**Background**

A contract purification company builds its own equipment for the suites it runs at its clients' sites. It needs a bench-top chromatography system with a single-use liquid path. The machine pumps buffers through an external column, watches the outflow and sorts it into fractions. Everything that touches liquid is thrown away between clients, so no cleaning has to be proven. The company's own technicians repair the machine on site.

**Goals**

- Blend two streams, each chosen from four buffers, and deliver 1.8 L/min.
- Send flow down the column, up it or past it, then to any of six outlets.
- Measure UV absorption, conductivity and pH behind the column, and keep air bubbles out of it.
- Let one operator change the liquid path without tools.
- Close every line when the emergency stop is pressed, or when power or air fails.
- Let no finger reach a running pump.
- Hold a 1 L spill and keep it from the electrics.
- Carry the operator's screen, keyboard and mouse, 6 kg with their mounting, for sitting and standing work: at least 250 mm of height adjustment, steady under 15 N of typing.

**Constraints**

- 25 machines a year.
- The liquid path is rated for 3.4 bar, and the machine must stop itself before that is passed.
- Bench space is 650 mm wide and 700 mm deep; screen and keyboard may overhang it. The shelf above is at 1,050 mm, also with anything on the machine open.
- The lift table carries 90 kg.
- Supply is 230 V by an IEC 60320 C14 inlet, 400 W at most, and compressed air at 7 bar in 6 mm tube.
- Buffer and column hoses end in 25 mm sanitary flanges. The screen has VESA 75 holes.
- Salt buffers and caustic drip on the machine.
- This is a premium product: a stopped batch costs more than a better part.
- The maker is a sheet-metal and machine shop. It can't pay for mould or casting tools at this volume, and it welds by hand.

---

**What the brief asks in numbers**

1. *Liquid.* I take tube of 8 mm bore and 12.7 mm outside. At 1.8 L/min the speed is 30,000 mm³/s ÷ 50 mm² = 0.6 m/s.

2. *Screen.* At full stretch the 6 kg hang about 0.57 m from their support: 59 N × 0.57 m = 34 N m. The arm's own weight adds about 6 N m, and typing adds 15 N × 0.78 m = 12 N m. With a little margin, the support must take 55 N m.

**Touching the tube only from outside**

3. *Peristaltic pumps and pinch valves.* Throw-away diaphragm heads pulse less, but every set would need moulded chambers and check valves, and there are no moulds. With squeezed tube, the set is bought tube and fittings, a mixer, a flow cell and sensors.

4. *An open bay in front of an upright cabinet.* A closed box would hide the tubes from the hands that must lay them in. The valve banks stand over a drip tray, and pumps and sensors hang on the cabinet's front. The pumps sit one above the other, 174 mm apart. Side by side, two 104 mm heads and the 173 mm sensor box would leave 61 mm of the 442 mm between the posts, too little for the tubes and two 30 mm wide flow sensors.

**Two litres a minute from a squeezed tube**

5. *Three rollers.* They are 18 mm thick, on a 21 mm radius, and run against a 34 mm track. That leaves 4 mm for 4.7 mm of doubled wall. The track is 124° long and the rollers stand 120° apart, so one always seals. Two rollers would need over 180° of track, and such a bed couldn't lift straight off the rotor. This one lifts 8 mm on an M8 screw for loading.

6. *Direct drive.* A turn gives about 6.8 mL, so 300 rpm gives 2.04 L/min. Pressure alone needs 0.34 N/mm² × 6,800 mm³ ÷ 2π = 0.37 N m. Kneading the tube needs far more, so I allow 3 N m running and 4.5 N m peak. A 4.5 N m NEMA 34 closed-loop stepper drives through a slotted coupling. A geared smaller motor would add a wearing part. The shaft runs in two 6001 bearings, each roller in two 685s.

**Twenty-one lines that shut by themselves**

7. *A spring shuts, air opens.* A solenoid that held 200 N over 9 mm would be large and hot, 21 times over. Shut, the spring gives 3.9 N/mm × 42 mm = 164 N, and the blade stops 3.8 mm from the anvil. Open, it gives 3.9 × 51 = 199 N. At 5.5 bar the 30 mm piston, less its 18 mm rod, gives 0.55 × 452 = 249 N. Seals take an estimated 20 N, so 30 N are left.

8. *Cylinders in the bar.* Each 6061 bar is tube slot, blade guide and cylinder head for a whole bank at 40 mm pitch. Separate valves would need a bracket each. The anvils come off by hand.

9. *Five valves round the column.* Valves 3 and 1 send flow down, 2 and 4 up, and 5 past it. An air sensor before the mixer sees a bubble 17 mL ahead of the vent. At 30 mL/s that leaves 0.57 s for two valves to change over.

**Keeping buffer from the electrics**

10. *Wet in front, dry behind.* The cabinet is 1.5 mm DC01, welded and powder coated. The motors reach 131.5 mm behind its front and the relays 134.5 mm; they set its depth. The 2.5 mm 304 tray has seal-welded corners. Pump seals, cable glands and a rear gasket close the main openings between wet and dry.

11. *The hood* is 304 on a piano hinge. It opens 50° and clears the bay from above. It weighs on its hinge with about 20 N m. At full opening the strut gives 85 N × 0.174 m = 15 N m, and its 70 N of friction holds 12 N m more.

**A screen that stays where it is put**

12. *A parallelogram arm.* A sliding column would need a tall guide on the bench. Links of 225 mm that swing 47° either way lift the screen 2 × 225 × sin 47° = 329 mm and keep it upright. As built, screen, keyboard, mouse and mounting come to about 6.5 kg, half a kilogram over the brief's 6, and the moving arm adds 1.7 kg: at level, 8.2 kg × 9.81 × 0.225 m = 18 N m. The 400 N gas spring gives 17 N m on its 43 mm lever. At the top its lever is 25 mm: its friction holds 4.5 N m, and a disc spring on the upper pivot adds about 2 N m. Balance takes 2.3 N m of that, and the rest resists about 27 N at the keyboard.

13. *Swivels and tilt.* Three like swivels turn on 20 mm pins in acetal bushes. With 150 N on its lever the tilt clamp holds about 42 N m; weight and typing need 12.

14. *A foot of its own.* The pole stands on a 10 mm shelf, held by the air bar and by a column with a levelling foot. That foot props the column from the bench, so the tray doesn't carry the arm alone.

**Power, signals and air**

15. A 48 V supply feeds the pumps and a 24 V supply the rest. The stop button drops the pump contactor and vents the air. Switches under both pump covers, and a 3 bar limit, open a second relay with a manual reset. The screen's lead hangs in a 390 mm free loop, of which the arm takes 320. Hood cables pass one gripping entry below the hinge. Each valve has its own 4 mm air line.

**Making 25 a year**

- Sheet pieces: laser and brake, with an inside bend radius of one thickness and clinch nuts where a screw has no other thread.
- Posts, rails, anvils, outrigger: sawn bar, drilled.
- Valve bars, pump heads, arm pieces: milled from bar or plate. Pump bodies are acetal; beds and arm are 6061.
- Barrels and plungers (525 of each), rollers, shafts, pins: turned.
- Valve bars, barrels, side anvils, pump beds: sent out for 25 µm of electroless nickel. The drawn sizes are those after plating, so bores are cut 2 × 25 µm = 0.05 mm wider, and threads get 4 × 25 µm = 0.1 mm of room on their pitch diameter.
- Bought: motors, drivers, supplies, relays, pneumatics, sensors, gas springs, hinge, panel PC, tube manifolds.

**Assembly and service**

1. Fit feet, drain and leak probe to the tray.
2. Build the valve banks on the bench. Screw the front two to the tray, set the posts, push on the drain hose and its stopcock, hang the side banks, close with the welded top frame.
3. Fit sensors and pumps to the cabinet, then screw it to tray and rails and seal the joint.
4. Fit the gear plate from behind, wire it, add gasket and rear cover.
5. Lay in the tube set with valves open and pump beds lifted. On the first build this needs the screen and the hood's stop button on temporary leads. Plug in three leads. Fit covers and anvils.
6. Add outrigger, column, shelf, pole, arm and screen, then hinge, hood and strut.

The electrics are reached from behind, and the hood's board drops out on its hatch.

**Check against the brief**

- Flow 1.8 L/min: 2.04 calculated; to be tested under back pressure, with motor torque at 300 rpm.
- Pressure: tube rated 3.4 bar, pumps switched off at 3; the overshoot when a line is blocked at full flow is to be tested.
- Buffers, column paths, outlets: met; eight, three and six.
- UV, conductivity, pH: met; all three are read in one flow cell.
- Bubbles: to be tested; it depends on valve speed.
- Change without tools: met; thumb screws, knobs, latches and push-pull plugs.
- Lines close on stop or failure: springs do it; tightness at 3.4 bar to be tested.
- Fingers: met with the covers on; the 12.7 mm tube fills its 11.5 mm wide channels. Opening either cover stops both pumps; their run-down time is to be tested.
- Spill 1 L: met for what falls in the tray; with its screws set in sealant it holds 1.7 L up to its lowest side holes. Four of the eight buffer flanges end 268 − 247 = 21 mm outside its left edge, so the tray needs a lip under them. An open drain would let all of it run out on the bench, so a hose leads from the drain elbow to the tray's right edge and ends there in a stopcock that stays shut in use. To empty the tray, a hose to a bottle below the bench is pushed on the stopcock. Splashes on the cabinet's screw holes and air vents are to be tested.
- Screen: load and height met; the arm balances 6.5 kg and moves 329 mm. Steadiness under typing, 27 N calculated at the worst height, relies partly on pivot friction and is to be tested.
- Space: height met, 933 of 1,050 mm with the hood open. The machine takes 561 × 628 of 650 × 700 mm; that plugs, hoses and their bends fit in the 89 mm left in width isn't shown and must be worked out.
- Mass 90 kg: to be weighed; the pieces add up to about 80 kg.
- Power 400 W: met; with the pump supply at its limit, (240 + 71) W ÷ 0.9 = 346 W.
- Connections: met; C14 inlet, 6 mm air, 25 mm flanges, VESA 75.
- Drips: to be tested. Caustic attacks bare and anodised aluminium unless it is wiped off at once, so valve bars, barrels, side anvils and pump beds have 25 µm of electroless nickel all over. Cold caustic takes an estimated 1 µm of nickel a year, so the coat would last 25 µm ÷ 1 µm = 25 years. A pore would let drips through to the aluminium much sooner, so before release the coat must be proven in caustic and in salt. Acetal stands the drips as copolymer, which the order must name; stainless does if salt is wiped off. The cabinet's powder coat must be proven too, above all at its holes.
- Cost: not costed.

Weak spots still open, with the buyer's answer not in yet: in up-flow two legs of tube, about 0.15 and 0.3 m long, stand still until the next down-flow step. The buyer must say whether their 23 mL may reach a later fraction; if not, both legs must first be flushed to a waste outlet, one through valves 3 and 4, the other through 2 and 1. With the arm low, the screen must be panned before it is tilted down; a stop must force this unless the buyer agrees to it. The keyboard tray parks the mouse but leaves it 420 − 355 − 55 = 10 mm to move sideways; it must be wider, or hold a trackball. The sideways stiffness of the pole's foot is still to be tested.

design.py (build123d, millimetres) builds the pieces and their assembly, and ends with product, the parts list, where each made piece names the folder of its shop programs. Its other words: bodies: what moves as one, the first standing still; joins: how the copies of a body hold; joints: a tree, each at 0 in the pose drawn; stops: copies that meet at the end of a range; loops: pins that close a linkage; couples: gears, screws, belts and cables; springs: their two ends; cables: drawn only; order: each copy with the way it comes from, and how far; show: about six seconds of the product at work; yearly: how many are made in a year; spec: the ratings, loads, sizes and flows of such a product; drives: what moves each axis; tools: tool points with their payload. Part 1 of 6:

FILE: design.py
"""Two peristaltic pumps and 21 pinch valves steer buffers through a throw-away tube set. The datum of the
enclosure's sheets is the middle of the cabinet's front, on the bench."""

import math
from dataclasses import dataclass
from functools import cache

from build123d import *


UP, DOWN, LEFT, RIGHT, FRONT, BACK = (0, 0, 1), (0, 0, -1), (-1, 0, 0), (1, 0, 0), (0, -1, 0), (0, 1, 0)
BOTH = (-1, 1)
STANDING = (Align.CENTER, Align.CENTER, Align.MIN)

# ---------------------------------------------------------------- standard sizes

PITCH = {3: 0.5, 4: 0.7, 5: 0.8, 6: 1, 8: 1.25}
CORE = {3: 2.5, 4: 3.3, 5: 4.2, 6: 5, 8: 6.8}
CLEAR = {3: 3.4, 4: 4.5, 5: 5.5, 6: 6.6, 8: 9}
KEY_SIZE = {3: 2, 4: 2.5, 5: 3, 6: 4, 8: 5}
CAP_HEAD = {3: 5.5, 4: 7, 5: 8.5, 6: 10, 8: 13}  # ISO 4762
BUTTON_HEAD = {3: 5.7, 4: 7.6, 5: 9.5, 6: 10.5, 8: 14}  # ISO 7380
SUNK_HEAD = 2.24  # ISO 10642, times the thread
THUMB_HEAD = {4: (16, 3.5), 5: (20, 4), 6: (24, 5)}  # DIN 653
CLINCH = {3: (4.2, 6.3, 1.5), 4: (5.4, 7.9, 2), 5: (6.4, 8.7, 2)}  # hole, body, height
STANDOFF_HOLE, STANDOFF_L = {3: 4.2, 5: 7.1}, 10
GROMMET_HOLE, GROMMET_BORE, GROMMET_LIP = 25, 20, 31
GLAND_HOLE, GLAND_ROOM = 12.2, 24  # M12 x 1.5, EN 62444
FINE_PITCH = 1
PRESS, BEARING_PRESS, BEARING_SLIP, LEAD_IN = 0.02, 0.005, 0.01, 0.5

# ---------------------------------------------------------------- cabinet

WIDTH, FOOT_H, FOOT_D, FOOT_STUD = 533, 30, 36, 18
CABINET_TOP, CABINET_D, CABINET_T = 730, 144, 1.5
COVER_T, COVER_LIP, COVER_PLAY = 1.2, 22, 0.6
RIM_W, RIM_NOTCH, CORNER_GAP, CORNER_BEAD = 18, 11, 0.2, 6  # the notches pass a driver to the tray's screws
COVER_SCREW_X, COVER_SCREW_Z, COVER_SCREW_INSET, COVER_HOLE = (-235, 0, 235), (265, 495), 11, 5.5
GASKET_W, GASKET_T, COVER_SPACER = 14, 3, (4.3, 8, 2)  # the spacers let the sponge be squeezed by a third
RIM_FACE = CABINET_D + 2 * CABINET_T
COVER_BACK = RIM_FACE + COVER_SPACER[2] + COVER_T
VENT_L, VENT_W, VENT_PITCH, VENT_ROWS, VENT_X, VENT_Z = 90, 4, 10, 6, (-120, 0, 120), 230
REAR_FOOT = (245, 108)
FOOT_BRACKET, FOOT_BRACKET_T = (60, 38, 30), 3  # length, leg on the floor, leg on the wall
PLATE_T, PLATE_W, PLATE_Z = 3, 490, (375, 708)
PLATE_SCREW_X, PLATE_SCREW_Z = (-235, -10, 235), (385, 560)
PLATE_BACK = STANDOFF_L + PLATE_T
RAIL_Z, RAIL_X, RAIL_SCREW_X = 640, (-135, 240), (-125, 5, 170)  # EN 60715 top-hat rail 35 x 7.5
RAIL_W, RAIL_BASE, RAIL_H = 35, 25, 7.5
RAIL_UNITS = {  # place, width, height, depth
    "breaker": (-100, 18, 85, 70), "terminals": (-40, 62, 50, 45), "guard": (9, 22.5, 99, 114), "relay": (35, 22.5, 99, 114),
    "contactor": (80, 45, 58, 75), "control supply": (135, 40, 125, 113), "motor supply": (200, 63, 125, 113)}
DRIVER_X, DRIVER_Z, DRIVER_SIZE, DRIVER_HOLES = (-130, -60), 460, (53, 150, 97), 138
CONTROLLER_AT, CONTROLLER_SIZE, BOARD_T, BOARD_INSET, BOARD_HOLE = (130, 465), (170, 110), 1.6, 5, 3.2
CONTROLLER_PROP_X = -25
CONTROLLER_PLUGS = {"supply": (62, 44), "safety": (35, 46), "hood": (5, 46), "pump A": (76, 5), "pump B": (76, -20), "pilots": (0, -46),
                    "PC": (-76, -20), "trips": (35, -46), "air": (-45, -46)}
FAN_AT, FAN_SIZE, FAN_T, FAN_HOLES, FAN_SLOT_PITCH = (70, 650), 80, 25, 71.5, 8
INLET_AT, INLET_CUT, INLET_HOLES = (70, 110), (28, 48), 40  # IEC 60320 C14 module
EARTH_AT, COVER_EARTH_AT, TRAY_EARTH_X, TRAY_EARTH_HOLE = (-190, 60), (-190, 120), -160, 10
AIR_Y, AIR_INLET_Z, AIR_INLET_HOLE, FILTER_Z, DUMP_Z, AIR_UNIT_HOLES = 70, 80, 14.2, 220, 330, 28
REGULATOR_AT, REGULATOR_NECK, REGULATOR_KNOB, CONDENSATE_AT, EXHAUST_AT = (106, 275), (30, 8), (28, 22), (110, 80), (110, 185)
RESET_AT, RESET_THREAD, RESET_L, RESET_TRAVEL, PANEL_PLAY = (112, 360), 16, 30, 2, 0.2  # IEC 60947 16 mm mounting
PILOT_AT, PILOT_SIZE, PILOT_WINDOW, PILOT_HOLES = (100, 80), (164, 44, 40), (134, 27), 152
PILOT_SEAL, PILOT_CORD, PILOT_GROOVE = (141, 34, 6), 2, (3, 1.6)  # middle line of the seal round the window
PILOT_PITCH, PILOT_ROWS, PILOT_PORT_L = 12, 14, 10
HOOD_GROMMET, SENSOR_GLAND, TRIP_GLAND, PC_GLAND = (-170, 590), (125, 345), (99, 345), (100, 140)
SPARE_PORT, SPARE_PORT_HEAD = (-16, 317), (16, 3)
HOOD_CABLES, HOOD_CABLE_PITCH = (4, 2.5, 5, 4), 8

# ---------------------------------------------------------------- frame

TRAY_W, TRAY_D, TRAY_H, TRAY_T = 494, 358, 25, 2.5
FLOOR = FOOT_H + TRAY_T
TRAY_SCREW_X, TRAY_SCREW_Z, TRAY_FRONT_SCREW_X = (-200, -70, 70, 200), 46, 118
FRONT_FOOT = (208, -322)
LEAK_AT = (195, -55)
DRAIN_AT, DRAIN_THREAD, DRAIN_L, DRAIN_BORE, BEAD_H = (150, -30), (16, 1.5), 12, 10, 4
DRAIN_HOSE, DRAIN_HOSE_X = (12, 16, 86), 14  # it ends just outside the tray's right edge
POST, POST_X, FRONT_POST_Y, REAR_POST_Y, POST_TOP = 20, 231, -342, -16, 449
TOP_RAIL_T, BUMPER_X, BUMPER_H, BLOCK_SCREW_Z = 12, 170, 3, 425
BAY_X = POST_X - POST / 2
PORT_PLATE_T, PORT_PLATE_W, PORT_PLATE_Z = 2, 40, (58, 160)
COLUMN_PORTS, PORT_WING_TOP = ((60, 80), (0, 110)), 100  # set back, height: room for two sanitary clamps

# ---------------------------------------------------------------- hood

HOOD_Z = POST_TOP + TOP_RAIL_T + BUMPER_H
HOOD_T, HOOD_FLOOR_T, HOOD_REAR, HOOD_TOP, HOOD_SLOPE = 1.5, 1.5, -8, 632, 4
HOOD_NOSE, HOOD_BOW = -418, 1280
HOOD_LIP, HOOD_SCREW_X, HOOD_SCREW_Y = 28, 251, (-40, -200, -360)
HOOD_WALL_H, HOOD_WALL_W = 156, 470
HOOD_OPENS = 50
HINGE_L, HINGE_D, HINGE_PIN, HINGE_LEAF, HINGE_T, HINGE_KNUCKLES = 525, 6, 3, 22, 1.2, 35
HINGE_SCREW_X, HINGE_SCREW_AT = (-240, -120, 0, 120, 240), 16
STOP_X, STOP_Z, STOP_HOLE, STOP_HEAD, STOP_TRAVEL = 205, 535, 22.3, 40, 4  # IEC 60947 22 mm mounting
LAMP_X, LAMP_Z, LAMP_HOLE = 120, (548, 533, 518), 6.2
SENSOR_BOARD_AT, SENSOR_BOARD_SIZE = (40, -210), (130, 90)
HATCH_SIZE, HATCH_OPENING, HATCH_HOLES = (180, 140), (146, 106), (164, 124)
SENSOR_PLUGS = {"link": (-54, 22), "trunk": (-54, -10), "run": (10, -37), "alarm": (25, -37), "leak": (40, -37)}
STRUT_X, STRUT_REAR_Z, STRUT_FRONT_Y = -208, 436, -285
STRUT_TUBE, STRUT_ROD, STRUT_EYE, STRUT_NECK, STRUT_TUBE_L, STRUT_PIN = 18, 8, 9, 20, 195, (8, 10)
BRACKET_T, BRACKET_SPAN, BRACKET_FOOT, BRACKET_REACH, BRACKET_HOLES = 3, (-52, 24), 26, 43, (18, (-44, 16))
BRACKET_RIB, BRACKET_EAR, BRACKET_BORE = 16, 10, 6.1
STRUT_REAR, STRUT_FRONT = (-BRACKET_REACH, STRUT_REAR_Z), (STRUT_FRONT_Y, HOOD_Z - BRACKET_REACH)

# ---------------------------------------------------------------- tube set and pinch valves

TUBE_D, TUBE_BORE, TUBE_SHUT = 12.7, 8, 3.8
TEE, FERRULE_D, FERRULE_STAGGER = 15, 25, 28  # 25 mm sanitary clamp flange
TUBE_BEND_R, MOULDED_R = 30, 9  # the tightest free bend of the hose, and its moulded elbows
TUBE_COLLAR, TIE_W, TIE_AT = (18, 5), 3.6, 4
MOUTH, TUBE_PITCH = 10, 20  # from a bar's face to the tee at a valve's mouth, and between tubes that cross
COUPLER_D, COUPLER_X, UNDER_PUMP = 14, (-141, -138), 75
VALVE_PITCH, BAR_W, BAR_H, ANVIL_T = 40, 45, 40, 10
NARROW_ANVIL_W = 40  # between the legs of the two front banks it has 2.5 mm of play a side
SLOT_W, SLOT_DEPTH, RELIEF_D, RELIEF_DEPTH = 12.5, 18, 24, 7
STROKE = 9
BLADE_T, BLADE_H, BLADE_PLAY, ROD_D, ROD_BORE_TOP = 4, 12, 0.4, 18, -15.5
CYLINDER_TOP, BARREL_THREAD, BARREL_PITCH, BARREL_THREAD_L = -31, 36, 1.5, 6.75
TAP_LEAD = 1.5 * BARREL_PITCH  # the unfinished end of the bar's thread
BARREL_D, BARREL_END, BARREL_FLOOR, BARREL_NECK, BARREL_RELIEF = 38, -105, 4, 34, 2.65
PISTON_D, PISTON_T, PISTON_BOSS, PISTON_SPIGOT, SPRING_ROOM = 30, 8, (21, 2), (20, 4), 27
ROD_PLAY, PISTON_PLAY, PILOT_PLAY = 0.06, 0.3, 0.05
ROD_RING, ROD_GROOVE, PISTON_RING, PISTON_GROOVE, BARREL_RING = (14.5, 1.8), 2.15, (25, 2.5), 3.15, (32, 1)
ROD_GROOVE_D, PISTON_GROOVE_D = 14.8, 25.6  # the sliding rings are squeezed 11 and 12 per cent
BARREL_REBATE, PEG_HOLE, PEG_SPAN, CAGE_THREAD = 0.75, 4, 14, (5, 8)
SPRING_WIRE, SPRING_D, SPRING_COILS, SPRING_FREE = 2.8, 26, 11, 102  # 3.9 N/mm, 165 N on the shut tube
AIR_HOLE, AIR_HOLE_Y, PORT_Z, PORT_THREAD_L, PORT_DEPTH = 3, 12.5, -25, 5.5, 10
ELBOW_OUT, ELBOW_DROP = 9, 16
HEAD_BORE = BARREL_THREAD - BARREL_PITCH
BLADE_TOP = -TUBE_SHUT - STROKE
ROD_TOP = BLADE_TOP - BLADE_H
ROD_GROOVE_TOP = ROD_TOP - 3.2
PISTON_TOP = CYLINDER_TOP - STROKE - PISTON_BOSS[1]
PISTON_END = PISTON_TOP - PISTON_T
SPRING_SEAT = BARREL_END + BARREL_FLOOR
LEG_W, LEG_T, LEG_FOOT, LEG_FOOT_SCREW, LEG_SCREW_Z = 20, 3, 21, 14, (-8, -22)
POST_SCREW_Z, FACE_SCREW_Z, END_KNOB_Z = (-10, -30), (-8, -25), -12
BANK_X, BANK_Z, COLUMN_BANK_Z, UPPER_BANK_Z = -10, 162, 182, 382
OUTLET_Y, COLUMN_Y, SIDE_X = -316, -236, BAY_X - BAR_W / 2
BANK_END, CLAMP_INSET = 29, 9
KNOB_D, KNOB_H = 25, 26

# ---------------------------------------------------------------- pumps

PUMP_X, PUMP_Z = -86, (301, 127)
HEAD_W, HEAD_LOW, HEAD_HIGH, HEAD_D, HEAD_CORNER, PUMP_COVER_T = 104, -48, 75, 75, 8, 8
COVER_STEP, COVER_STEP_Y, LABEL_SIZE, LABEL_Y, PUMP_LATCH, PUMP_DOWELS = 3, -22, (38, 14, 0.6), 52, (45, 8), ((-45, 8), (-45, -12))
TRACK_R, ROLLER_D, ROLLER_L, ROLLER_CIRCLE = 34, 18, 20, 21  # 4 mm left of the tube's 4.7 mm of wall
TRACK_ARC, HORN_R = 124, 1  # the rollers stand 120 degrees apart
CHAMBER_W, CHAMBER_LOW, CHAMBER_FLOOR, POCKET_R, CHANNEL_W = 76, -33, 43, 5.5, 11.5
BED_WING, BED_TOP, BED_LIFT, BED_PLAY, BED_THREAD_L = 95, 56, 8, 0.2, 18.5
BED_RELIEF, BED_COLLAR, BED_KNOB, BED_SCREW_L, BED_SLOT, BED_HOLE_L = (6.2, 2.15), (14, 3), (35, 10), 16.5, 8.3, 20.5
REED_AT, REED, MAGNET, REED_HOLE, REED_LEAD_HOLE, LEAD_BUSH_ROOM, DOWEL_HOLE = ((47, -12), (47, -32)), (6, 28), (6, 3), 5.9, 6.4, (7.2, 3), 3.95
REED_LEAD, REED_LEAD_PITCH = 1.5, 2.4
ROTOR_AT, ROTOR_D, ROTOR_HUB, ROTOR_FLANGE, ROTOR_L, ROTOR_BORE, ROTOR_RECESS = 44, 50, 22, 3.9, 29, 10, (14, 3.5)
ROLLER_PIN, ROLLER_BEARING, ROLLER_BORE, SHIM = (4.99, 28), (5, 6.9, 11, 5), 10, (5, 7, 0.5)  # 685, on a g6 pin
SHAFT_BEARING, BEARING_AT, SHAFT_COLLAR, SHAFT_SEAL = (12, 17.1, 28, 8), 13, (15, 6), (12, 24, 7)  # 6001
SHAFT_FLOAT = 0.2  # the bearings' outer rings slide by this much between the housing's shoulder and the pump body
CHEEK_R, CHEEK_PLAY, CHEEK_ARC = 25.5, 0.3, (10, 170)
KEY_W, KEY_L, KEY_AT, KEY_SEAT, KEY_WAY = 3, 16, 56, 1.8, 1.4  # DIN 6885
TANG_T, TANG_AT, TANG_L = 6, 4, 8
COUPLING_D, COUPLING_Z, COUPLING_WEB, COUPLING_PLAY, COUPLING_SCREW_Z = 24, (-26, 11), (1, 3), 0.2, -12
MOTOR, MOTOR_HOLES, MOTOR_PILOT, MOTOR_SHAFT, MOTOR_FLAT = 86, 69.6, (73, 2), (14, 32), 6  # NEMA 34
MOTOR_L, MOTOR_FLANGE, ENCODER = 80, 10, (56, 20)
HOUSING_T, NOSE_D, HOUSING_BORE, HEAD_SCREWS, HEAD_RECESS, HEAD_RING = 30, 38, 26, 48, (10.5, 6.5), (78, 2)
HEAD_GROOVE = (2.6, 1.5)
MOTOR_FACE = -CABINET_T - HOUSING_T
NOSE_END = BEARING_AT + 2 * SHAFT_BEARING[3] + SHAFT_COLLAR[1]
TUBE_PLANE = ROTOR_AT + ROTOR_L / 2
TUBE_R = TRACK_R - TUBE_D / 2
CHEEK_Z = (ROTOR_AT + ROTOR_FLANGE, ROTOR_AT + ROTOR_L - ROTOR_FLANGE)
BED_ROOF = BED_TOP + BED_LIFT + BED_COLLAR[1]
KEEPER_TIP = TUBE_PLANE + TUBE_D / 2
SHAFT_END = ROTOR_AT + ROTOR_L - ROTOR_RECESS[1] - 0.2

# ---------------------------------------------------------------- sensors

BOX_X, BOX_W, BOX_D, BOX_Z, BOX_SPLIT, BOX_GAP, BOX_T = 116, 173, 52, (242, 445), 332, 4, 1.2
CHASSIS_T, CHASSIS_D, CHASSIS_INSET, BOX_PLAY, BOX_SCREW_Y, BOX_SCREW_Z, BOX_HOOK = 1.5, 44, 4, 0.3, -34, (286, 390), 2.5
LIGHT_X, LIGHT_Z, LIGHT_SIZE, BOX_KNOB_Z = 100, (358, 406), (12, 38), 342
MODULE_X, MODULE_Z, MODULE_SIZE, MODULE_HOLES, MODULE_EARS = (63, 160), 392, (52, 70, 36), 82, (16, 94, 2)
CELL_X, CELL_Y, CELL_Z, CELL_SIZE, CELL_BORE, CELL_LATCH = 96, -26, 291, (30, 24, 82), 9, (10, -14)
PROBE_Z, OPTIC_Z, CELL_OUTLET_Z, CELL_OUTLET_L = (-26, -7), 12, 30, 20  # from the middle of the cell
BARB_THREAD, CELL_THREAD_L, PROBE_THREAD, PROBE_THREAD_L, PROBE_L, PROBE_TIP = 10, 8, 12, 11, 30, (4, 17)
LIGHT_PATH, QUARTZ_D, QUARTZ_HEAD, QUARTZ_RING, QUARTZ_REBATE, QUARTZ_LOCK = 2, 4, (8, 3), (4, 1), (6.6, 0.8), (10, 5)
BARB_STEM, BARB_D, BARB_BORE, BARB_L, BARB_HEX = 8.3, 9, 6.4, 14, 5
HOLDER_W, HOLDER_JAW, HOLDER_PLAY, HOLDER_FOOT, HOLDER_SCREWS, OPTIC_L = 16, 12, 0.2, -22, (36, -4), 8
TUBE_NOTCH, END_NOTCHES = 18, (62, 132)
SOCKET_X, SOCKET_Y, SOCKET_SHELF, SOCKET_KEYS = (159, 174, 189), -24, (46, 36), {"Pressure": 40, "pH": 80, "Conductivity": 120}
SOCKET_THREAD, SOCKET_L, SOCKET_FLANGE, SOCKET_BORE, SOCKET_PLUG = (9, 0.5), 16, (11, 1.5), (6.5, 9), (9, 30)
LINE_Z, RISER_X, FRACTION_X, VENT_Y = 212, -7, 141, -108
FLOW_A_Z, FLOW_B_Z, AIR_SENSOR_X = 262, 150, 19  # ten bores of straight tube lie before each flow sensor
MIXER_X, MIXER_D, MIXER_ROOM, PRESSURE_X = (47, 91), 20, 16, (121, 141)
CLAMP_ON, CLAMP_ON_TUBE, CLAMP_ON_HOLES, CLAMP_ON_GRIP = (22, 30, 30), 19, 12, 11.5
LID_KNUCKLE, LID_PIN, LID_INSET, LID_LATCH, LID_OPENS = (4, 10), 2, 0.5, (10, 1.5, 6), 90
CLIP_SIZE, CLIP_MOUTH, CLIP_SLIT, CLIP_HOLES = (16, 28, 67), 19, (16, 28), 14
QUARTZ_SHOULDER = QUARTZ_LOCK[1] + QUARTZ_HEAD[1]
HOLDER_MOUTH = CELL_SIZE[0] + 2 * HOLDER_PLAY
HEADER_X, VENT_TEE_X = BAR_W + MOUTH - BAY_X, BAY_X - BAR_W - MOUTH
LID_Z, SHELF_Z = CLAMP_ON_TUBE + CLAMP_ON_GRIP / 2, BOX_Z[0] + CHASSIS_INSET

# ---------------------------------------------------------------- monitor arm

POLE_XY, POLE_TOP, POLE_FLANGE, POLE_SCREW_R, ARM_D = (212, -443), 328, (60, 8), 24.5, 38
SHELF_T, SHELF_PAD, SHELF_REAR, SHELF_SCREW = 10, 64, -315, (11, -326)
COLUMN, COLUMN_AT, COLUMN_SCREWS = 35, (201, -405), 16
OUTRIGGER_SIZE, OUTRIGGER_Z, OUTRIGGER_FRONT, LEVELLER_Y = (40, 25), 56, -432, -378
SWIVEL_ANGLE, LIFT_ANGLE, FOREARM_ANGLE, MONITOR_YAW, MONITOR_TILT = 42, 47, 7, -7, 8
SWIVEL_RANGE, LIFT_RANGE, ELBOW_RANGE, PAN_RANGE, TILT_RANGE = (-180, 0), 2 * LIFT_ANGLE, (0, 150), (0, 180), 12.5
PIN_D, PIN_PRESS, PIN_SOCKET, PIN_TOP, STUD_TOP = 20, 0.05, 24, 33, 52
BUSH_D, BUSH_FLANGE, BUSH_PLAY, SWIVEL_WEB, SWIVEL_HOLE, NUT_ROOM = 24, 3, 0.06, (34, 39), 8.5, 20
LUG_R, LUG_W, LUG_H, LUG_ARC, LUG_PLAY = 14.7, 5.2, 11, 80, 0.2  # the stop of a swivel, good for 80 N m
SHOULDER_TOP, DOME_R, KNUCKLE_TOP, FOREARM_TOP, PAN_TOP = 84, 10, 99, 57, 72
TONGUE_W, TONGUE_R, TONGUE_BLEND, TONGUE_SLOPE, PIVOT_OUT, PIVOT_SPAN = 24, 8.5, 5.5, 30, 30, 44
LINK_L, LINK_R, LINK_ROOM, LINK_EDGE, LINK_WEB, LINK_SETBACK = 225, 12, 26.2, 6, 3, 8
UPPER_LINK_W, LOWER_LINK_W, LINK_GAP, GUARD_H, GUARD_ROOM = 40, 35, 0.1, 16, 36
LIFT_DISC, TILT_DISC, CLIP_X, LOOP_CLIP_Z = (6.2, 18, 0.9), (8.4, 18, 2.4), (70, 135), 120  # disc springs as fitted
LIFT_WASHER, LIFT_BOLT_PLAY = (8.1, 14, 1), 0.03  # the washer keeps the bolt's shoulder short of the disc spring
PIVOT_PIN, PIVOT_BUSH = 8, (10, 7, 15, 1)  # flanged bush: seat, length, flange, its thickness
SPRING_AT, SPRING_SLOT, SPRING_TUBE, SPRING_ROD, SPRING_EYE, SPRING_NECK, SPRING_TUBE_L = 175, (8, 19.5, 31), 15, 6, 7.6, 12, 88
FOREARM_L, FOREARM_SLOT = 140, 14
TILT_OUT, TILT_Z, TILT_REACH, TILT_EAR, TILT_T, TILT_BOLT = 34, 57, 42, 15, 3, 8.2
TILT_SQUARE = 8.8  # for the neck of an ISO 8678 M8 bolt, up to 8.58 across
TILT_NECK, TILT_BOLT_L, LEVER_L, LEVER_HUB, LEVER_THREAD_L = (8, 2.7), 45, 78, (18, 34), 14
TILT_STOP_R, TILT_STOP_PIN, FRICTION_WASHER, TILT_TONGUE = 18, (6, 32), (8.4, 28, 1), (25, 40)
VESA, VESA_EDGE = 75, 7.5  # VESA MIS-D 75
MONITOR_SIZE, SCREEN_SIZE = (325, 330, 40), (246, 240, 3)
HANGER_T, HANGER_W, HANGER_TAB, HANGER_TOP, HANGER_DROP, HANGER_REACH, HANGER_BEND = 5, 76, 60, 182, 176, 250, 76
HANGER_SCREWS = (24, (160, 235))
DESK_W, DESK_D, DESK_T, DESK_LIP, DESK_X, DESK_REAR = 420, 160, 2.5, 12, -6, 112
KEYBOARD_SIZE, KEY_PITCH, MOUSE_SIZE = (355, 135, 20), 15.4, (55, 100, 32)
LOWER_PIVOT = BUSH_FLANGE + TONGUE_R
UPPER_PIVOT = LOWER_PIVOT + PIVOT_SPAN
UPPER_SKIRT = PIVOT_SPAN * math.cos(math.radians(LIFT_ANGLE)) - LINK_R - LINK_GAP


# ================================================================ places


def seats(way, points, frame=Location()):
    """Places for screws and holes: z points out of the work, toward the driver."""
    return [frame * Plane(point, z_dir=way).location for point in points]


def sunk(places, depth):
    return [place * Pos(0, 0, -depth) for place in places]


def behind(places, depth):
    """The same axes, seen from the far side of work that is depth thick."""
    return [place * Pos(0, 0, -depth) * Rot(180, 0, 0) for place in places]


def within(frames, places):
    return [frame * place for frame in frames for place in places]


def seen_from(frame, places):
    return [frame.inverse() * place for place in places]


def corners(width, height):
    return [(i * width / 2, j * height / 2) for i in BOTH for j in BOTH]


def polar(radius, angle):
    return radius * math.cos(math.radians(angle)), radius * math.sin(math.radians(angle))


def on_front(x, z, y=0):
    return Plane((x, y, z), RIGHT, FRONT).location


def on_back(x, z, y):
    return Plane((x, y, z), LEFT, BACK).location


def on_side(side, y, z):
    return Plane((side * WIDTH / 2, y, z), (0, side, 0), (side, 0, 0)).location


def on_bow(x, z):
    """A place on the hood's bowed front."""
    return Pos(0, HOOD_NOSE + HOOD_BOW, z) * Rot(0, 0, math.degrees(math.asin(x / HOOD_BOW))) * on_front(0, 0, -HOOD_BOW)


def board_holes(size):
    """One in each corner; the controller has two more beside its plugs."""
    length, width = size[0] - 2 * BOARD_INSET, size[1] - 2 * BOARD_INSET
    props = [(CONTROLLER_PROP_X, side * width / 2) for side in BOTH] if size == CONTROLLER_SIZE else []
    return [Pos(x, y) for x, y in [*corners(length, width), *props]]


@dataclass(frozen=True)
class Bank:
    """A row of pinch valves. Its origin is on top of the bar; x runs along it, and the air ports face +y."""

    span: tuple
    valves: tuple
    anvil: tuple
    clamps: tuple
    slots: tuple = ()


def centred_bank(count):
    half = (count - 1) * VALVE_PITCH / 2
    end = half + BANK_END
    return Bank((-end, end), tuple(k * VALVE_PITCH - half for k in range(count)), (-end, end), (CLAMP_INSET - end, end - CLAMP_INSET))


OUTLET, COLUMNS = centred_bank(6), centred_bank(5)
BAY_Y = (FRONT_POST_Y - POST / 2, REAR_POST_Y + POST / 2)
INLET = Bank((-BAY_Y[1], -BAY_Y[0]), tuple(80 + k * VALVE_PITCH for k in range(4)), (30, 330), (45, 230, 316))
AIR = Bank(BAY_Y, (VENT_Y - VALVE_PITCH, VENT_Y), (SHELF_REAR + 2, -30), (-299, -215, -45), (VENT_Y - 2 * VALVE_PITCH,))
OUTLET_AT, COLUMNS_AT = Pos(BANK_X, OUTLET_Y, BANK_Z), Pos(BANK_X, COLUMN_Y, COLUMN_BANK_Z)
INLETS_AT = [Pos(-SIDE_X, 0, z) * Rot(0, 0, -90) for z in (UPPER_BANK_Z, BANK_Z)]
AIR_AT = Pos(SIDE_X, 0, BANK_Z) * Rot(0, 0, 90)
BANKS = {"outlet": (OUTLET, OUTLET_AT), "column": (COLUMNS, COLUMNS_AT), "inlet A": (INLET, INLETS_AT[0]), "inlet B": (INLET, INLETS_AT[1]), "air": (AIR, AIR_AT)}
VALVES = {f"{name} {k + 1}": at * Pos(x, 0, 0) for name, (bank, at) in BANKS.items() for k, x in enumerate(bank.valves)}
STATIONS = list(VALVES.values())
AIR_PORT = Plane((0, BAR_W / 2, PORT_Z), LEFT, BACK).location
CLAMP_SCREWS = [at * Pos(x, 0, ANVIL_T) for bank, at in BANKS.values() for x in bank.clamps]
KNOB_SCREWS = [INLETS_AT[1] * Pos(INLET.clamps[-1], 0, ANVIL_T), AIR_AT * Pos(AIR.clamps[0], 0, ANVIL_T)]
FACE_SEATS = seats(FRONT, [(x + VALVE_PITCH / 2, -BAR_W / 2, z) for x in OUTLET.valves[::2] for z in FACE_SCREW_Z])
END_KNOB_SEAT = Plane((INLET.span[1], 0, END_KNOB_Z), z_dir=RIGHT).location
FACE_SCREWS, END_KNOB = within([OUTLET_AT], FACE_SEATS), INLETS_AT[0] * END_KNOB_SEAT
THUMB_SCREWS = [place for place in CLAMP_SCREWS if place not in KNOB_SCREWS]


def legs(bank):
    """A leg's origin is on the bar's side face, level with its top; the foot points to +y, under the bar."""
    return [Rot(0, 0, turn) * Pos(side * (bank.span[1] - LEG_W / 2), -BAR_W / 2, 0) for turn in (0, 180) for side in BOTH]


LEG_HOLES = seats(FRONT, [(0, -LEG_T, z) for z in LEG_SCREW_Z])
SHORT_LEGS, TALL_LEGS = within([OUTLET_AT], legs(OUTLET)), within([COLUMNS_AT], legs(COLUMNS))
LEG_SCREWS = within(SHORT_LEGS + TALL_LEGS, LEG_HOLES)
BANK_SCREWS = seats(DOWN, [(*tuple((leg * Pos(0, LEG_FOOT_SCREW)).position)[:2], FOOT_H) for leg in SHORT_LEGS + TALL_LEGS])
LEG_NUTS = behind(BANK_SCREWS, TRAY_T + LEG_T)

POSTS = [Pos(side * POST_X, y, FLOOR) for side in BOTH for y in (FRONT_POST_Y, REAR_POST_Y)]
POST_BOLTS = behind(POSTS, TRAY_T)
FRAME_SCREWS = [post * Pos(0, 0, POST_TOP + TOP_RAIL_T - FLOOR) for post in POSTS]
CORNER_AT = Pos(POST / 2 - BAY_X, FRONT_POST_Y, UPPER_BANK_Z)
CORNER_SCREW = CORNER_AT * Pos(0, 0, POST_TOP + TOP_RAIL_T - UPPER_BANK_Z)
BLOCK_SCREW = CORNER_AT * on_front(0, BLOCK_SCREW_Z - UPPER_BANK_Z, -POST / 2)
FRONT_RAIL_AT = Pos(0, FRONT_POST_Y, POST_TOP)
SIDE_RAILS = [Pos(side * POST_X, 0, POST_TOP) for side in BOTH]
RAIL_TIE_THREAD = 8
RAIL_TIES = seats(BACK, [(side * POST_X, CABINET_T, POST_TOP + TOP_RAIL_T / 2) for side in BOTH])
TRAY_TIES = seats(BACK, [(x, CABINET_T, TRAY_SCREW_Z) for x in TRAY_SCREW_X])
TRAY_FRONT_SCREWS = [on_front(side * TRAY_FRONT_SCREW_X, TRAY_SCREW_Z, -TRAY_D) for side in BOTH]
TRAY_NUTS = behind(TRAY_TIES, CABINET_T + TRAY_T) + behind(TRAY_FRONT_SCREWS, TRAY_T)
BUMPERS = seats(DOWN, [(side * BUMPER_X, FRONT_POST_Y, POST_TOP + TOP_RAIL_T) for side in BOTH])
FEET = [Pos(side * x, y, FOOT_H) for x, y in (FRONT_FOOT, REAR_FOOT) for side in BOTH]
FOOT_BRACKETS = [foot * Pos(0, 0, CABINET_T) * Rot(0, 0, turn) for foot, turn in zip(FEET[2:], (180, 0))]
FOOT_NUTS = sunk(FEET[:2], -TRAY_T) + sunk(FEET[2:], -CABINET_T - FOOT_BRACKET_T)
DRAIN = Pos(*DRAIN_AT, FLOOR)
DRAIN_HOSE_AT = DRAIN * Plane((DRAIN_HOSE_X, 0, -DRAIN_L - 5), UP, RIGHT).location
DRAIN_COCK_AT = DRAIN_HOSE_AT * Pos(0, 0, DRAIN_HOSE[2])
LEAK_SCREW = behind([Pos(*LEAK_AT, FLOOR)], TRAY_T)


def bar_screws(side, top):
    return seats((side, 0, 0), [(side * (BAY_X + POST), y, top + z) for y in (FRONT_POST_Y, REAR_POST_Y) for z in POST_SCREW_Z])


UPPER_BAR_SCREWS, LOWER_BAR_SCREWS, AIR_BAR_SCREWS = bar_screws(-1, UPPER_BANK_Z), bar_screws(-1, BANK_Z), bar_screws(1, BANK_Z)
COLUMN_LANE, OUTLET_LANE = COLUMN_Y - BAR_W / 2 - MOUTH, OUTLET_Y + BAR_W / 2 + MOUTH
PORT_PLATE_AT = Plane((BAY_X, COLUMN_LANE, 0), BACK, RIGHT).location
PORT_PLATE_SCREWS = [PORT_PLATE_AT * Pos(0, BANK_Z + z, PORT_PLATE_T) for z in POST_SCREW_Z]

# cabinet
COVER_SCREWS = [*[on_back(x, z, COVER_BACK) for z in (FOOT_H + COVER_SCREW_INSET, CABINET_TOP - COVER_SCREW_INSET) for x in COVER_SCREW_X],
                *[on_back(side * (WIDTH / 2 - COVER_SCREW_INSET), z, COVER_BACK) for side in BOTH for z in COVER_SCREW_Z]]
SIDE_RIMS = [Plane((side * (WIDTH / 2 - COVER_SCREW_INSET), RIM_FACE, (CABINET_TOP + FOOT_H) / 2), (-side, 0, 0), BACK).location for side in BOTH]
COVER_SPACERS = sunk(COVER_SCREWS, COVER_BACK - RIM_FACE)
COVER_NUTS, RIM_NUTS = behind(COVER_SPACERS[:6], CABINET_T), behind(COVER_SPACERS[6:], CABINET_T)
CORNER_SEALS = [Pos(side * (WIDTH / 2 - CABINET_T), CABINET_T, CABINET_TOP - CABINET_T) * Rot(0, turn, 0) for side, turn in zip(BOTH, (90, 180))]
PLATE_STANDOFFS = seats(BACK, [(x, 0, z) for x in PLATE_SCREW_X for z in PLATE_SCREW_Z])
PLATE_SCREWS = sunk(PLATE_STANDOFFS, -PLATE_BACK)
RAIL_SCREWS = [on_back(x, RAIL_Z, PLATE_BACK + 1) for x in RAIL_SCREW_X]
UNIT_AT = {name: on_back(sizes[0], RAIL_Z, PLATE_BACK) for name, sizes in RAIL_UNITS.items()}
DRIVERS = [on_back(x, DRIVER_Z, PLATE_BACK) for x in DRIVER_X]
DRIVER_SCREWS = within(DRIVERS, [Pos(0, side * DRIVER_HOLES / 2, PLATE_T) for side in BOTH])
RAIL_NUTS, DRIVER_NUTS = behind(RAIL_SCREWS, 1 + PLATE_T), behind(DRIVER_SCREWS, 2 * PLATE_T)
CONTROLLER = on_back(*CONTROLLER_AT, 2 * STANDOFF_L)
CONTROLLER_STANDOFFS = sunk(within([CONTROLLER], board_holes(CONTROLLER_SIZE)), STANDOFF_L)
FAN = on_side(-1, *FAN_AT)
FAN_SCREWS = [FAN * Pos(x, y) for x, y in corners(FAN_HOLES, FAN_HOLES)]
MAINS_INLET = on_side(-1, *INLET_AT)
INLET_SCREWS = [MAINS_INLET * Pos(side * INLET_HOLES / 2, 0, 3) for side in BOTH]
INLET_NUTS = behind(INLET_SCREWS, 3 + CABINET_T)
EARTH_STUD, COVER_STUD, TRAY_STUD = Pos(*EARTH_AT, FOOT_H), on_front(*COVER_EARTH_AT, COVER_BACK), on_back(TRAY_EARTH_X, TRAY_SCREW_Z, -TRAY_T)
AIR_INLET, AIR_FILTER, DUMP_VALVE = (on_side(1, AIR_Y, z) for z in (AIR_INLET_Z, FILTER_Z, DUMP_Z))
REGULATOR, RESET, VENT_UNIONS = on_side(1, *REGULATOR_AT), on_side(1, *RESET_AT), [on_side(1, *CONDENSATE_AT), on_side(1, *EXHAUST_AT)]
AIR_UNIT_SCREWS = within([AIR_FILTER, DUMP_VALVE], [Pos(side * AIR_UNIT_HOLES / 2, 0) for side in BOTH])
PILOTS = on_front(*PILOT_AT)
PILOT_SCREWS = [PILOTS * Pos(side * PILOT_HOLES / 2, 0) for side in BOTH]
PILOT_PORTS = [((k // 2 - 5 + k % 2 / 2) * PILOT_PITCH, (k % 2 - 0.5) * PILOT_ROWS) for k in range(len(VALVES))]
CABLE_ENTRY, GLAND_SEATS = on_front(*HOOD_GROMMET), [on_front(*SENSOR_GLAND), on_front(*TRIP_GLAND), on_side(1, *PC_GLAND)]
BLANKING_PLUG = on_front(*SPARE_PORT)
GLAND_NUTS = GLAND_SEATS + behind([BLANKING_PLUG], CABINET_T)

# hood
HOOD_ROOF = Pos(0, HOOD_REAR, HOOD_TOP) * Rot(HOOD_SLOPE, 0, 0)
HINGE_AT = Pos(0, -HINGE_D / 2, HOOD_TOP + HINGE_D / 2 + (-HOOD_REAR - HINGE_D / 2) * math.tan(math.radians(HOOD_SLOPE)))
HINGE_SCREWS = [HINGE_AT * on_front(x, -HINGE_SCREW_AT, HINGE_D / 2 - HINGE_T) for x in HINGE_SCREW_X]
ROOF_SCREWS = [HINGE_AT * Rot(HOOD_SLOPE, 0, 0) * Pos(x, -HINGE_SCREW_AT, HINGE_T - HINGE_D / 2) for x in HINGE_SCREW_X]
FLOOR_SCREWS = seats(DOWN, [(side * HOOD_SCREW_X, y, HOOD_Z) for side in BOTH for y in HOOD_SCREW_Y])
STOP_AT, LAMPS = on_bow(STOP_X, STOP_Z), [on_bow(LAMP_X, z) for z in LAMP_Z]
HOOD_WALL_GROMMET = on_front(*HOOD_GROMMET, HOOD_REAR - 2 - CABINET_T)
HATCH = Pos(*SENSOR_BOARD_AT, HOOD_Z - HOOD_FLOOR_T)
HATCH_SEATS = seats(DOWN, [(x, y, 0) for x, y in corners(*HATCH_HOLES)])
HATCH_SCREWS = within([HATCH], HATCH_SEATS)
SENSOR_BOARD = HATCH * Pos(0, 0, STANDOFF_L)
SENSOR_STANDOFFS = sunk(within([SENSOR_BOARD], board_holes(SENSOR_BOARD_SIZE)), STANDOFF_L)
BOARD_STANDOFFS = CONTROLLER_STANDOFFS + SENSOR_STANDOFFS
HOOD_STUD = Pos(HOOD_GROMMET[0] + 30, -120, HOOD_Z)
BRACKET_X = STRUT_X + STRUT_PIN[1] / 2
STRUT_BRACKETS = [on_front(BRACKET_X, STRUT_REAR[1]), Plane((BRACKET_X, STRUT_FRONT[0], HOOD_Z), RIGHT, DOWN).location]
BRACKET_HOLE_SEATS = [Pos(BRACKET_HOLES[0], y, BRACKET_T) for y in BRACKET_HOLES[1]]
BRACKET_PIVOT = Plane((0, 0, BRACKET_REACH), z_dir=LEFT).location
BRACKET_SCREWS, STRUT_PIVOTS = within(STRUT_BRACKETS, BRACKET_HOLE_SEATS), within(STRUT_BRACKETS, [BRACKET_PIVOT])
STRUT_ENDS = Vector(STRUT_X, *STRUT_REAR), Vector(STRUT_X, *STRUT_FRONT)
STRUT_AT = Plane(STRUT_ENDS[0], RIGHT, STRUT_ENDS[1] - STRUT_ENDS[0]).location
STRUT_L = (STRUT_ENDS[1] - STRUT_ENDS[0]).length
STRUT_OPEN = ((HINGE_AT * Rot(-HOOD_OPENS, 0, 0) * HINGE_AT.inverse() * Pos(STRUT_ENDS[1])).position - STRUT_ENDS[0]).length
SHELL_NUTS = behind(ROOF_SCREWS, HINGE_T + HOOD_T) + behind(FLOOR_SCREWS, HOOD_FLOOR_T + HOOD_T)
FLOOR_NUTS = behind(BRACKET_SCREWS[2:], BRACKET_T + HOOD_FLOOR_T) + behind(HATCH_SCREWS, 2 * HOOD_FLOOR_T)

# pumps
PUMPS = [on_front(PUMP_X, z) for z in PUMP_Z]
HEAD_HOLES = [Pos(x, y, CHAMBER_FLOOR - HEAD_RECESS[1]) for x, y in corners(HEAD_SCREWS, HEAD_SCREWS)]
MOTOR_SEATS = seats(DOWN, [(x, y, MOTOR_FACE - MOTOR_FLANGE) for x, y in corners(MOTOR_HOLES, MOTOR_HOLES)])
ROLLER_AXES = [Pos(*polar(ROLLER_CIRCLE, 30 + 120 * k), TUBE_PLANE) for k in range(3)]
ROLLERS = within(PUMPS, ROLLER_AXES)
ROLLER_BEARINGS = within(ROLLERS, [Pos(0, 0, -ROLLER_L / 2), Pos(0, 0, ROLLER_L / 2 - ROLLER_BEARING[3])])
SHIMS = within(ROLLERS, [Pos(0, 0, -ROLLER_L / 2 - SHIM[2]), Pos(0, 0, ROLLER_L / 2)])
SHAFT_BEARINGS = within(PUMPS, [Pos(0, 0, BEARING_AT), Pos(0, 0, NOSE_END - SHAFT_BEARING[3])])
BED_AXIS = Plane((0, BED_TOP, TUBE_PLANE), z_dir=BACK).location
COUPLING_SEAT = Plane((COUPLING_D / 2, 0, COUPLING_SCREW_Z), z_dir=RIGHT).location
ROTOR_WASHER = Pos(0, 0, ROTOR_AT + ROTOR_L - ROTOR_RECESS[1])
LATCH_SEAT = Pos(*PUMP_LATCH, HEAD_D + PUMP_COVER_T)
DOWEL_SEATS, REED_SEATS = ([Pos(x, y, HEAD_D) for x, y in spots] for spots in (PUMP_DOWELS, REED_AT))
REEDS = within(PUMPS, REED_SEATS)

# sensors
CHASSIS_W = BOX_W - 2 * BOX_T - 2 * BOX_PLAY
BOX_SCREWS = [Plane((BOX_X + side * BOX_W / 2, BOX_SCREW_Y, z), z_dir=(side, 0, 0)).location for z in BOX_SCREW_Z for side in BOTH]
BOX_NUTS = behind(BOX_SCREWS, BOX_T + BOX_PLAY + CHASSIS_T)
BOX_KNOB = on_front(BOX_X, BOX_KNOB_Z, -BOX_D)
BOX_KNOB_NUT = behind([BOX_KNOB], BOX_T)
LIGHTS = [on_front(LIGHT_X, z, -BOX_D) for z in LIGHT_Z]
MODULES = [on_front(x, MODULE_Z, -CHASSIS_T) for x in MODULE_X]
MODULE_SEATS = [Pos(0, side * MODULE_HOLES / 2, MODULE_EARS[2]) for side in BOTH]
MODULE_SCREWS = within(MODULES, MODULE_SEATS)
CABINET_NUTS = [*COVER_NUTS, *behind(HINGE_SCREWS, HINGE_T + CABINET_T), *behind(BRACKET_SCREWS[:2], BRACKET_T + CABINET_T),
                *behind(MODULE_SCREWS, MODULE_EARS[2] + CHASSIS_T + CABINET_T)]
CELL_AT = Pos(CELL_X, CELL_Y, CELL_Z)
HOLDER_BACK = -CHASSIS_T - CELL_Y
HOLDER_SEATS = seats(BACK, [(x, HOLDER_BACK, HOLDER_SCREWS[1]) for x in (-HOLDER_SCREWS[0] / 2, HOLDER_SCREWS[0] / 2)])
HOLDER_BOLTS = sunk(within([CELL_AT], HOLDER_SEATS), -CHASSIS_T - CABINET_T)
BARB_SEATS = [Plane((0, 0, -CELL_SIZE[2] / 2), BACK, DOWN).location, Plane((CELL_SIZE[0] / 2, 0, CELL_OUTLET_Z), FRONT, RIGHT).location]
PROBE_SEATS = [Plane((-CELL_SIZE[0] / 2, 0, z), FRONT, LEFT).location for z in PROBE_Z]
QUARTZ_SEATS = [Plane((side * CELL_SIZE[0] / 2, 0, OPTIC_Z), FRONT, (side, 0, 0)).location for side in BOTH]
OPTIC_SEATS = sunk(QUARTZ_SEATS, -HOLDER_PLAY - HOLDER_JAW)
CELL_BARBS, WINDOWS = within([CELL_AT], BARB_SEATS), within([CELL_AT], QUARTZ_SEATS)
CELL_LATCH_SEAT = on_front(*CELL_LATCH, -CELL_SIZE[1] / 2)
SENSOR_POST_L = TUBE_PLANE - CLAMP_ON_TUBE
SOCKETS = seats(DOWN, [(x, SOCKET_Y, SHELF_Z) for x in SOCKET_X])
# Each flow sensor's hinge lies toward its pump, 12 mm off or more, and its latch on the open side
SENSOR_POSTS = [on_front(HEADER_X, FLOW_A_Z) * Rot(0, 0, -90), on_front(RISER_X, FLOW_B_Z) * Rot(0, 0, 90), on_front(AIR_SENSOR_X, LINE_Z)]
LID_HINGE = Plane((0, CLAMP_ON[1] / 2 - LID_INSET, LID_Z), z_dir=LEFT).location
CLAMP_ONS, CLAMP_ON_SEATS = sunk(SENSOR_POSTS, -SENSOR_POST_L), [Pos(side * CLAMP_ON_HOLES / 2, 0) for side in BOTH]
POST_SENSOR_SCREWS = behind(within(SENSOR_POSTS, CLAMP_ON_SEATS), CABINET_T)
CLIP_AT = on_front(sum(MIXER_X) / 2, LINE_Z)
CLIP_SEATS = seats(DOWN, [(0, side * CLIP_HOLES / 2, 0) for side in BOTH])
CLIP_SCREWS = sunk(within([CLIP_AT], CLIP_SEATS), -CABINET_T)

# arm
SHELF_TOP = BANK_Z + SHELF_T
POLE_AT = Pos(*POLE_XY, SHELF_TOP)
POLE_HOLES = [Pos(*polar(POLE_SCREW_R, 45 + 90 * k), POLE_FLANGE[1]) for k in range(4)]
SHELF_SCREWS = [Pos(SIDE_X + side * SHELF_SCREW[0], SHELF_SCREW[1], SHELF_TOP) for side in BOTH]
OUTRIGGER_TOP = OUTRIGGER_Z + OUTRIGGER_SIZE[1]
COLUMN_BASE, OUTRIGGER_AT = Pos(*COLUMN_AT, OUTRIGGER_TOP), Pos(*COLUMN_AT, OUTRIGGER_Z)
COLUMN_TOP_SCREWS = [Pos(COLUMN_AT[0], COLUMN_AT[1] + side * COLUMN_SCREWS / 2, SHELF_TOP) for side in BOTH]
COLUMN_FOOT_SCREWS = behind(COLUMN_TOP_SCREWS, SHELF_TOP - OUTRIGGER_Z)
OUTRIGGER_SCREW = seats(RIGHT, [(BAY_X + POST, FRONT_POST_Y, OUTRIGGER_Z + OUTRIGGER_SIZE[1] / 2)])
LEVELLER_SEAT = seats(DOWN, [(COLUMN_AT[0], LEVELLER_Y, OUTRIGGER_Z)])
POLE_HEAD = Pos(*POLE_XY, POLE_TOP)
SHOULDER = POLE_HEAD * Rot(0, 0, SWIVEL_ANGLE)
UPPER_LINK, LOWER_LINK = (SHOULDER * Pos(PIVOT_OUT, 0, z) * Rot(0, LIFT_ANGLE, 0) for z in (UPPER_PIVOT, LOWER_PIVOT))

KNUCKLE = LOWER_LINK * Pos(LINK_L, 0, 0) * Rot(0, -LIFT_ANGLE, 0) * Pos(PIVOT_OUT, 0, -LOWER_PIVOT) * Rot(0, 0, 180)
KNUCKLE_HEAD = KNUCKLE * Pos(0, 0, KNUCKLE_TOP)
FOREARM = Pos(KNUCKLE_HEAD.position) * Rot(0, 0, FOREARM_ANGLE)
FOREARM_HEAD = FOREARM * Pos(FOREARM_L, 0, FOREARM_TOP)
PAN_HEAD = Pos(FOREARM_HEAD.position) * Rot(0, 0, MONITOR_YAW - 90)
TILT = PAN_HEAD * Pos(TILT_OUT, 0, TILT_Z) * Rot(0, -MONITOR_TILT, 0)
SWIVELS = [POLE_HEAD, KNUCKLE_HEAD, FOREARM_HEAD]
SWIVEL_TOPS = [SHOULDER * Pos(0, 0, SHOULDER_TOP), FOREARM * Pos(0, 0, FOREARM_TOP), PAN_HEAD * Pos(0, 0, PAN_TOP)]
LUGS = [upper * Rot(0, 0, 180 + sum(limits) / 2) for upper, limits in ((SHOULDER, SWIVEL_RANGE), (FOREARM, ELBOW_RANGE), (PAN_HEAD, PAN_RANGE))]
CABLE_CLIPS = [*[LOWER_LINK * Pos(x, 0, -LINK_R) * Rot(180, 0, 0) for x in CLIP_X], FOREARM * Plane((FOREARM_L / 2, TONGUE_W / 2, FOREARM_TOP / 2), RIGHT, BACK).location,
               Plane((COLUMN_AT[0] + COLUMN / 2, COLUMN_AT[1], LOOP_CLIP_Z), UP, RIGHT).location]
ACROSS = Plane((0, 0, 0), RIGHT, FRONT).location
PIVOTS = [link * Pos(x, 0, 0) * ACROSS for link in (UPPER_LINK, LOWER_LINK) for x in (0, LINK_L)]
SPRING_PIVOT = UPPER_LINK * Pos(SPRING_AT, 0, 0) * ACROSS
PIVOT_BUSHES = within(PIVOTS, [Pos(0, 0, TONGUE_W / 2), Rot(180, 0, 0) * Pos(0, 0, TONGUE_W / 2)])
SPRING_L = (SPRING_PIVOT.position - LOWER_LINK.position).length
GAS_SPRING_AT = Plane(LOWER_LINK.position, Plane(SHOULDER).y_dir, SPRING_PIVOT.position - LOWER_LINK.position).location
SPRING_OPEN = math.sqrt(PIVOT_SPAN**2 + SPRING_AT**2 + 2 * PIVOT_SPAN * SPRING_AT * math.sin(math.radians(LIFT_RANGE - LIFT_ANGLE)))
EAR_Y = TONGUE_W / 2 + FRICTION_WASHER[2]
TILT_BRACKETS = [TILT, TILT * Rot(180, 0, 0)]
HANGER = TILT * Plane((TILT_REACH, 0, 0), BACK, RIGHT).location
MONITOR = HANGER * Pos(0, 0, HANGER_T)
VESA_SCREWS = behind([HANGER * Pos(x, y) for x, y in corners(VESA, VESA)], TILT_T)
HANGER_LEG = Pos(0, -HANGER_DROP, 2 * HANGER_T) * Rot(0, 0, 180) * Rot(HANGER_BEND, 0, 0) * Pos(0, 0, -2 * HANGER_T)
DESK_SEATS = [Pos(side * HANGER_SCREWS[0], y, HANGER_T + DESK_T) for side in BOTH for y in HANGER_SCREWS[1]]
DESK = HANGER * HANGER_LEG * Pos(-DESK_X, DESK_REAR + DESK_D / 2, HANGER_T) * Rot(0, 0, 180)
DESK_SCREWS = within([HANGER * HANGER_LEG], DESK_SEATS)
KEYBOARD_AT = DESK * Pos((KEYBOARD_SIZE[0] - DESK_W) / 2, (KEYBOARD_SIZE[1] - DESK_D) / 2 + 2 * DESK_T, DESK_T)
MOUSE_AT = DESK * Pos((DESK_W - MOUSE_SIZE[0]) / 2 - 2, 0, DESK_T)


# ================================================================ features, added to the part that is being built


def block(xs, ys, zs, mode=Mode.ADD):
    with Locations((sum(xs) / 2, sum(ys) / 2, sum(zs) / 2)):
        Box(*(abs(b - a) for a, b in (xs, ys, zs)), mode=mode)


def about(size):
    return -size / 2, size / 2


def disc(d, low, high, at=Location(), mode=Mode.ADD):
    with Locations(at * Pos(0, 0, low)):
        Cylinder(d / 2, high - low, align=STANDING, mode=mode)


def slab(width, height, corner, low, high, at=Location(), mode=Mode.ADD):
    with BuildSketch(Plane(at * Pos(0, 0, low))) as outline:
        RectangleRounded(width, height, corner)
    extrude(outline.sketch, high - low, mode=mode)


def hexagon(flats, low, high, at=Location(), mode=Mode.ADD):
    with BuildSketch(Plane(at * Pos(0, 0, low))) as outline:
        RegularPolygon(flats / 2, 6, major_radius=False)
    extrude(outline.sketch, high - low, mode=mode)


def turned(outline, mode=Mode.ADD):
    """Revolves an outline of (diameter, z) about z."""
    with BuildSketch(Plane.XZ) as half:
        Polygon(*[(d / 2, z) for d, z in outline], align=None)
    revolve(half.sketch, Axis.Z, mode=mode)


def drill(places, d, depth):
    with Locations(*places):
        Hole(d / 2, depth)


def tap(places, d, depth):
    """Blind threads, drilled three pitches deeper."""
    drill(places, d, depth)
    drill(places, CORE[d], depth + 3 * PITCH[d])


def dowel_seat(places, d, depth):
    """Blind reamed holes, drilled a millimetre deeper."""
    drill(places, d, depth)
    drill(places, round(d - 0.2, 1), depth + 1)


def countersink(places, d, depth):
    with Locations(*places):
        CounterSinkHole(CLEAR[d] / 2, SUNK_HEAD * d / 2, depth, 90)


def lead_in(places, d, size=LEAD_IN):
    with Locations(*sunk(places, size)):
        Cone(d / 2, d / 2 + size, size, align=STANDING, mode=Mode.SUBTRACT)


def arc_slot(plane, radius, start, end, width, depth, mode=Mode.SUBTRACT):
    with BuildSketch(plane) as slot:
        with BuildLine(mode=Mode.PRIVATE) as middle:
            CenterArc((0, 0), radius, start, end - start)
        SlotArc(middle.edge(), width)
    extrude(slot.sketch, depth, mode=mode)


def bend(edge, width, t, angle=90):
    """Bends the sheet up along the x axis of edge, on an inside radius of one thickness; gives the place where it runs on."""
    plane = Plane(edge)
    with BuildSketch(Plane(plane.origin, plane.x_dir, -plane.y_dir)) as cut:
        Rectangle(width, t, align=(Align.CENTER, Align.MIN))
    revolve(cut.sketch, Axis(plane.origin + plane.z_dir * 2 * t, plane.x_dir), angle)
    return edge * Pos(0, 0, 2 * t) * Rot(angle, 0, 0) * Pos(0, 0, -2 * t)


def flange(edge, width, t, height, overhang=(0, 0)):
    """A square flange, height over the outside; overhang lengthens its ends to close the corners of a pan."""
    with Locations(bend(edge, width, t) * Pos((overhang[1] - overhang[0]) / 2, 0)):
        Box(width + sum(overhang), height - 2 * t, t, align=(Align.CENTER, Align.MIN, Align.MIN))


def pan(at, width, height, t, depth, sides="NWSE"):
    """A sheet about the origin of at, with flanges toward +z on the named sides."""
    reach = {side: (height if side in "NS" else width) / 2 - 2 * t * (side in sides) for side in "NWSE"}
    with Locations(at * Pos((reach["E"] - reach["W"]) / 2, (reach["N"] - reach["S"]) / 2)):
        Box(reach["E"] + reach["W"], reach["N"] + reach["S"], t, align=STANDING)
    for side in sides:
        k = "NWSE".index(side)
        left, right = "NWSE"[(k + 1) % 4], "NWSE"[k - 1]
        edge = at * Rot(0, 0, 90 * k) * Pos((reach[right] - reach[left]) / 2, reach[side])
        flange(edge, reach[left] + reach[right], t, depth, [(t - CORNER_GAP) * (other in sides) for other in (left, right)])


def slots(at, length, width, pitch, count, depth):
    with BuildSketch(Plane(at)) as vents:
        with GridLocations(0, pitch, 1, count):
            SlotOverall(length, width)
    extrude(vents.sketch, -depth, mode=Mode.SUBTRACT)


# ================================================================ cabinet

CABINET_H, CABINET_MID = CABINET_TOP - FOOT_H, (CABINET_TOP + FOOT_H) / 2
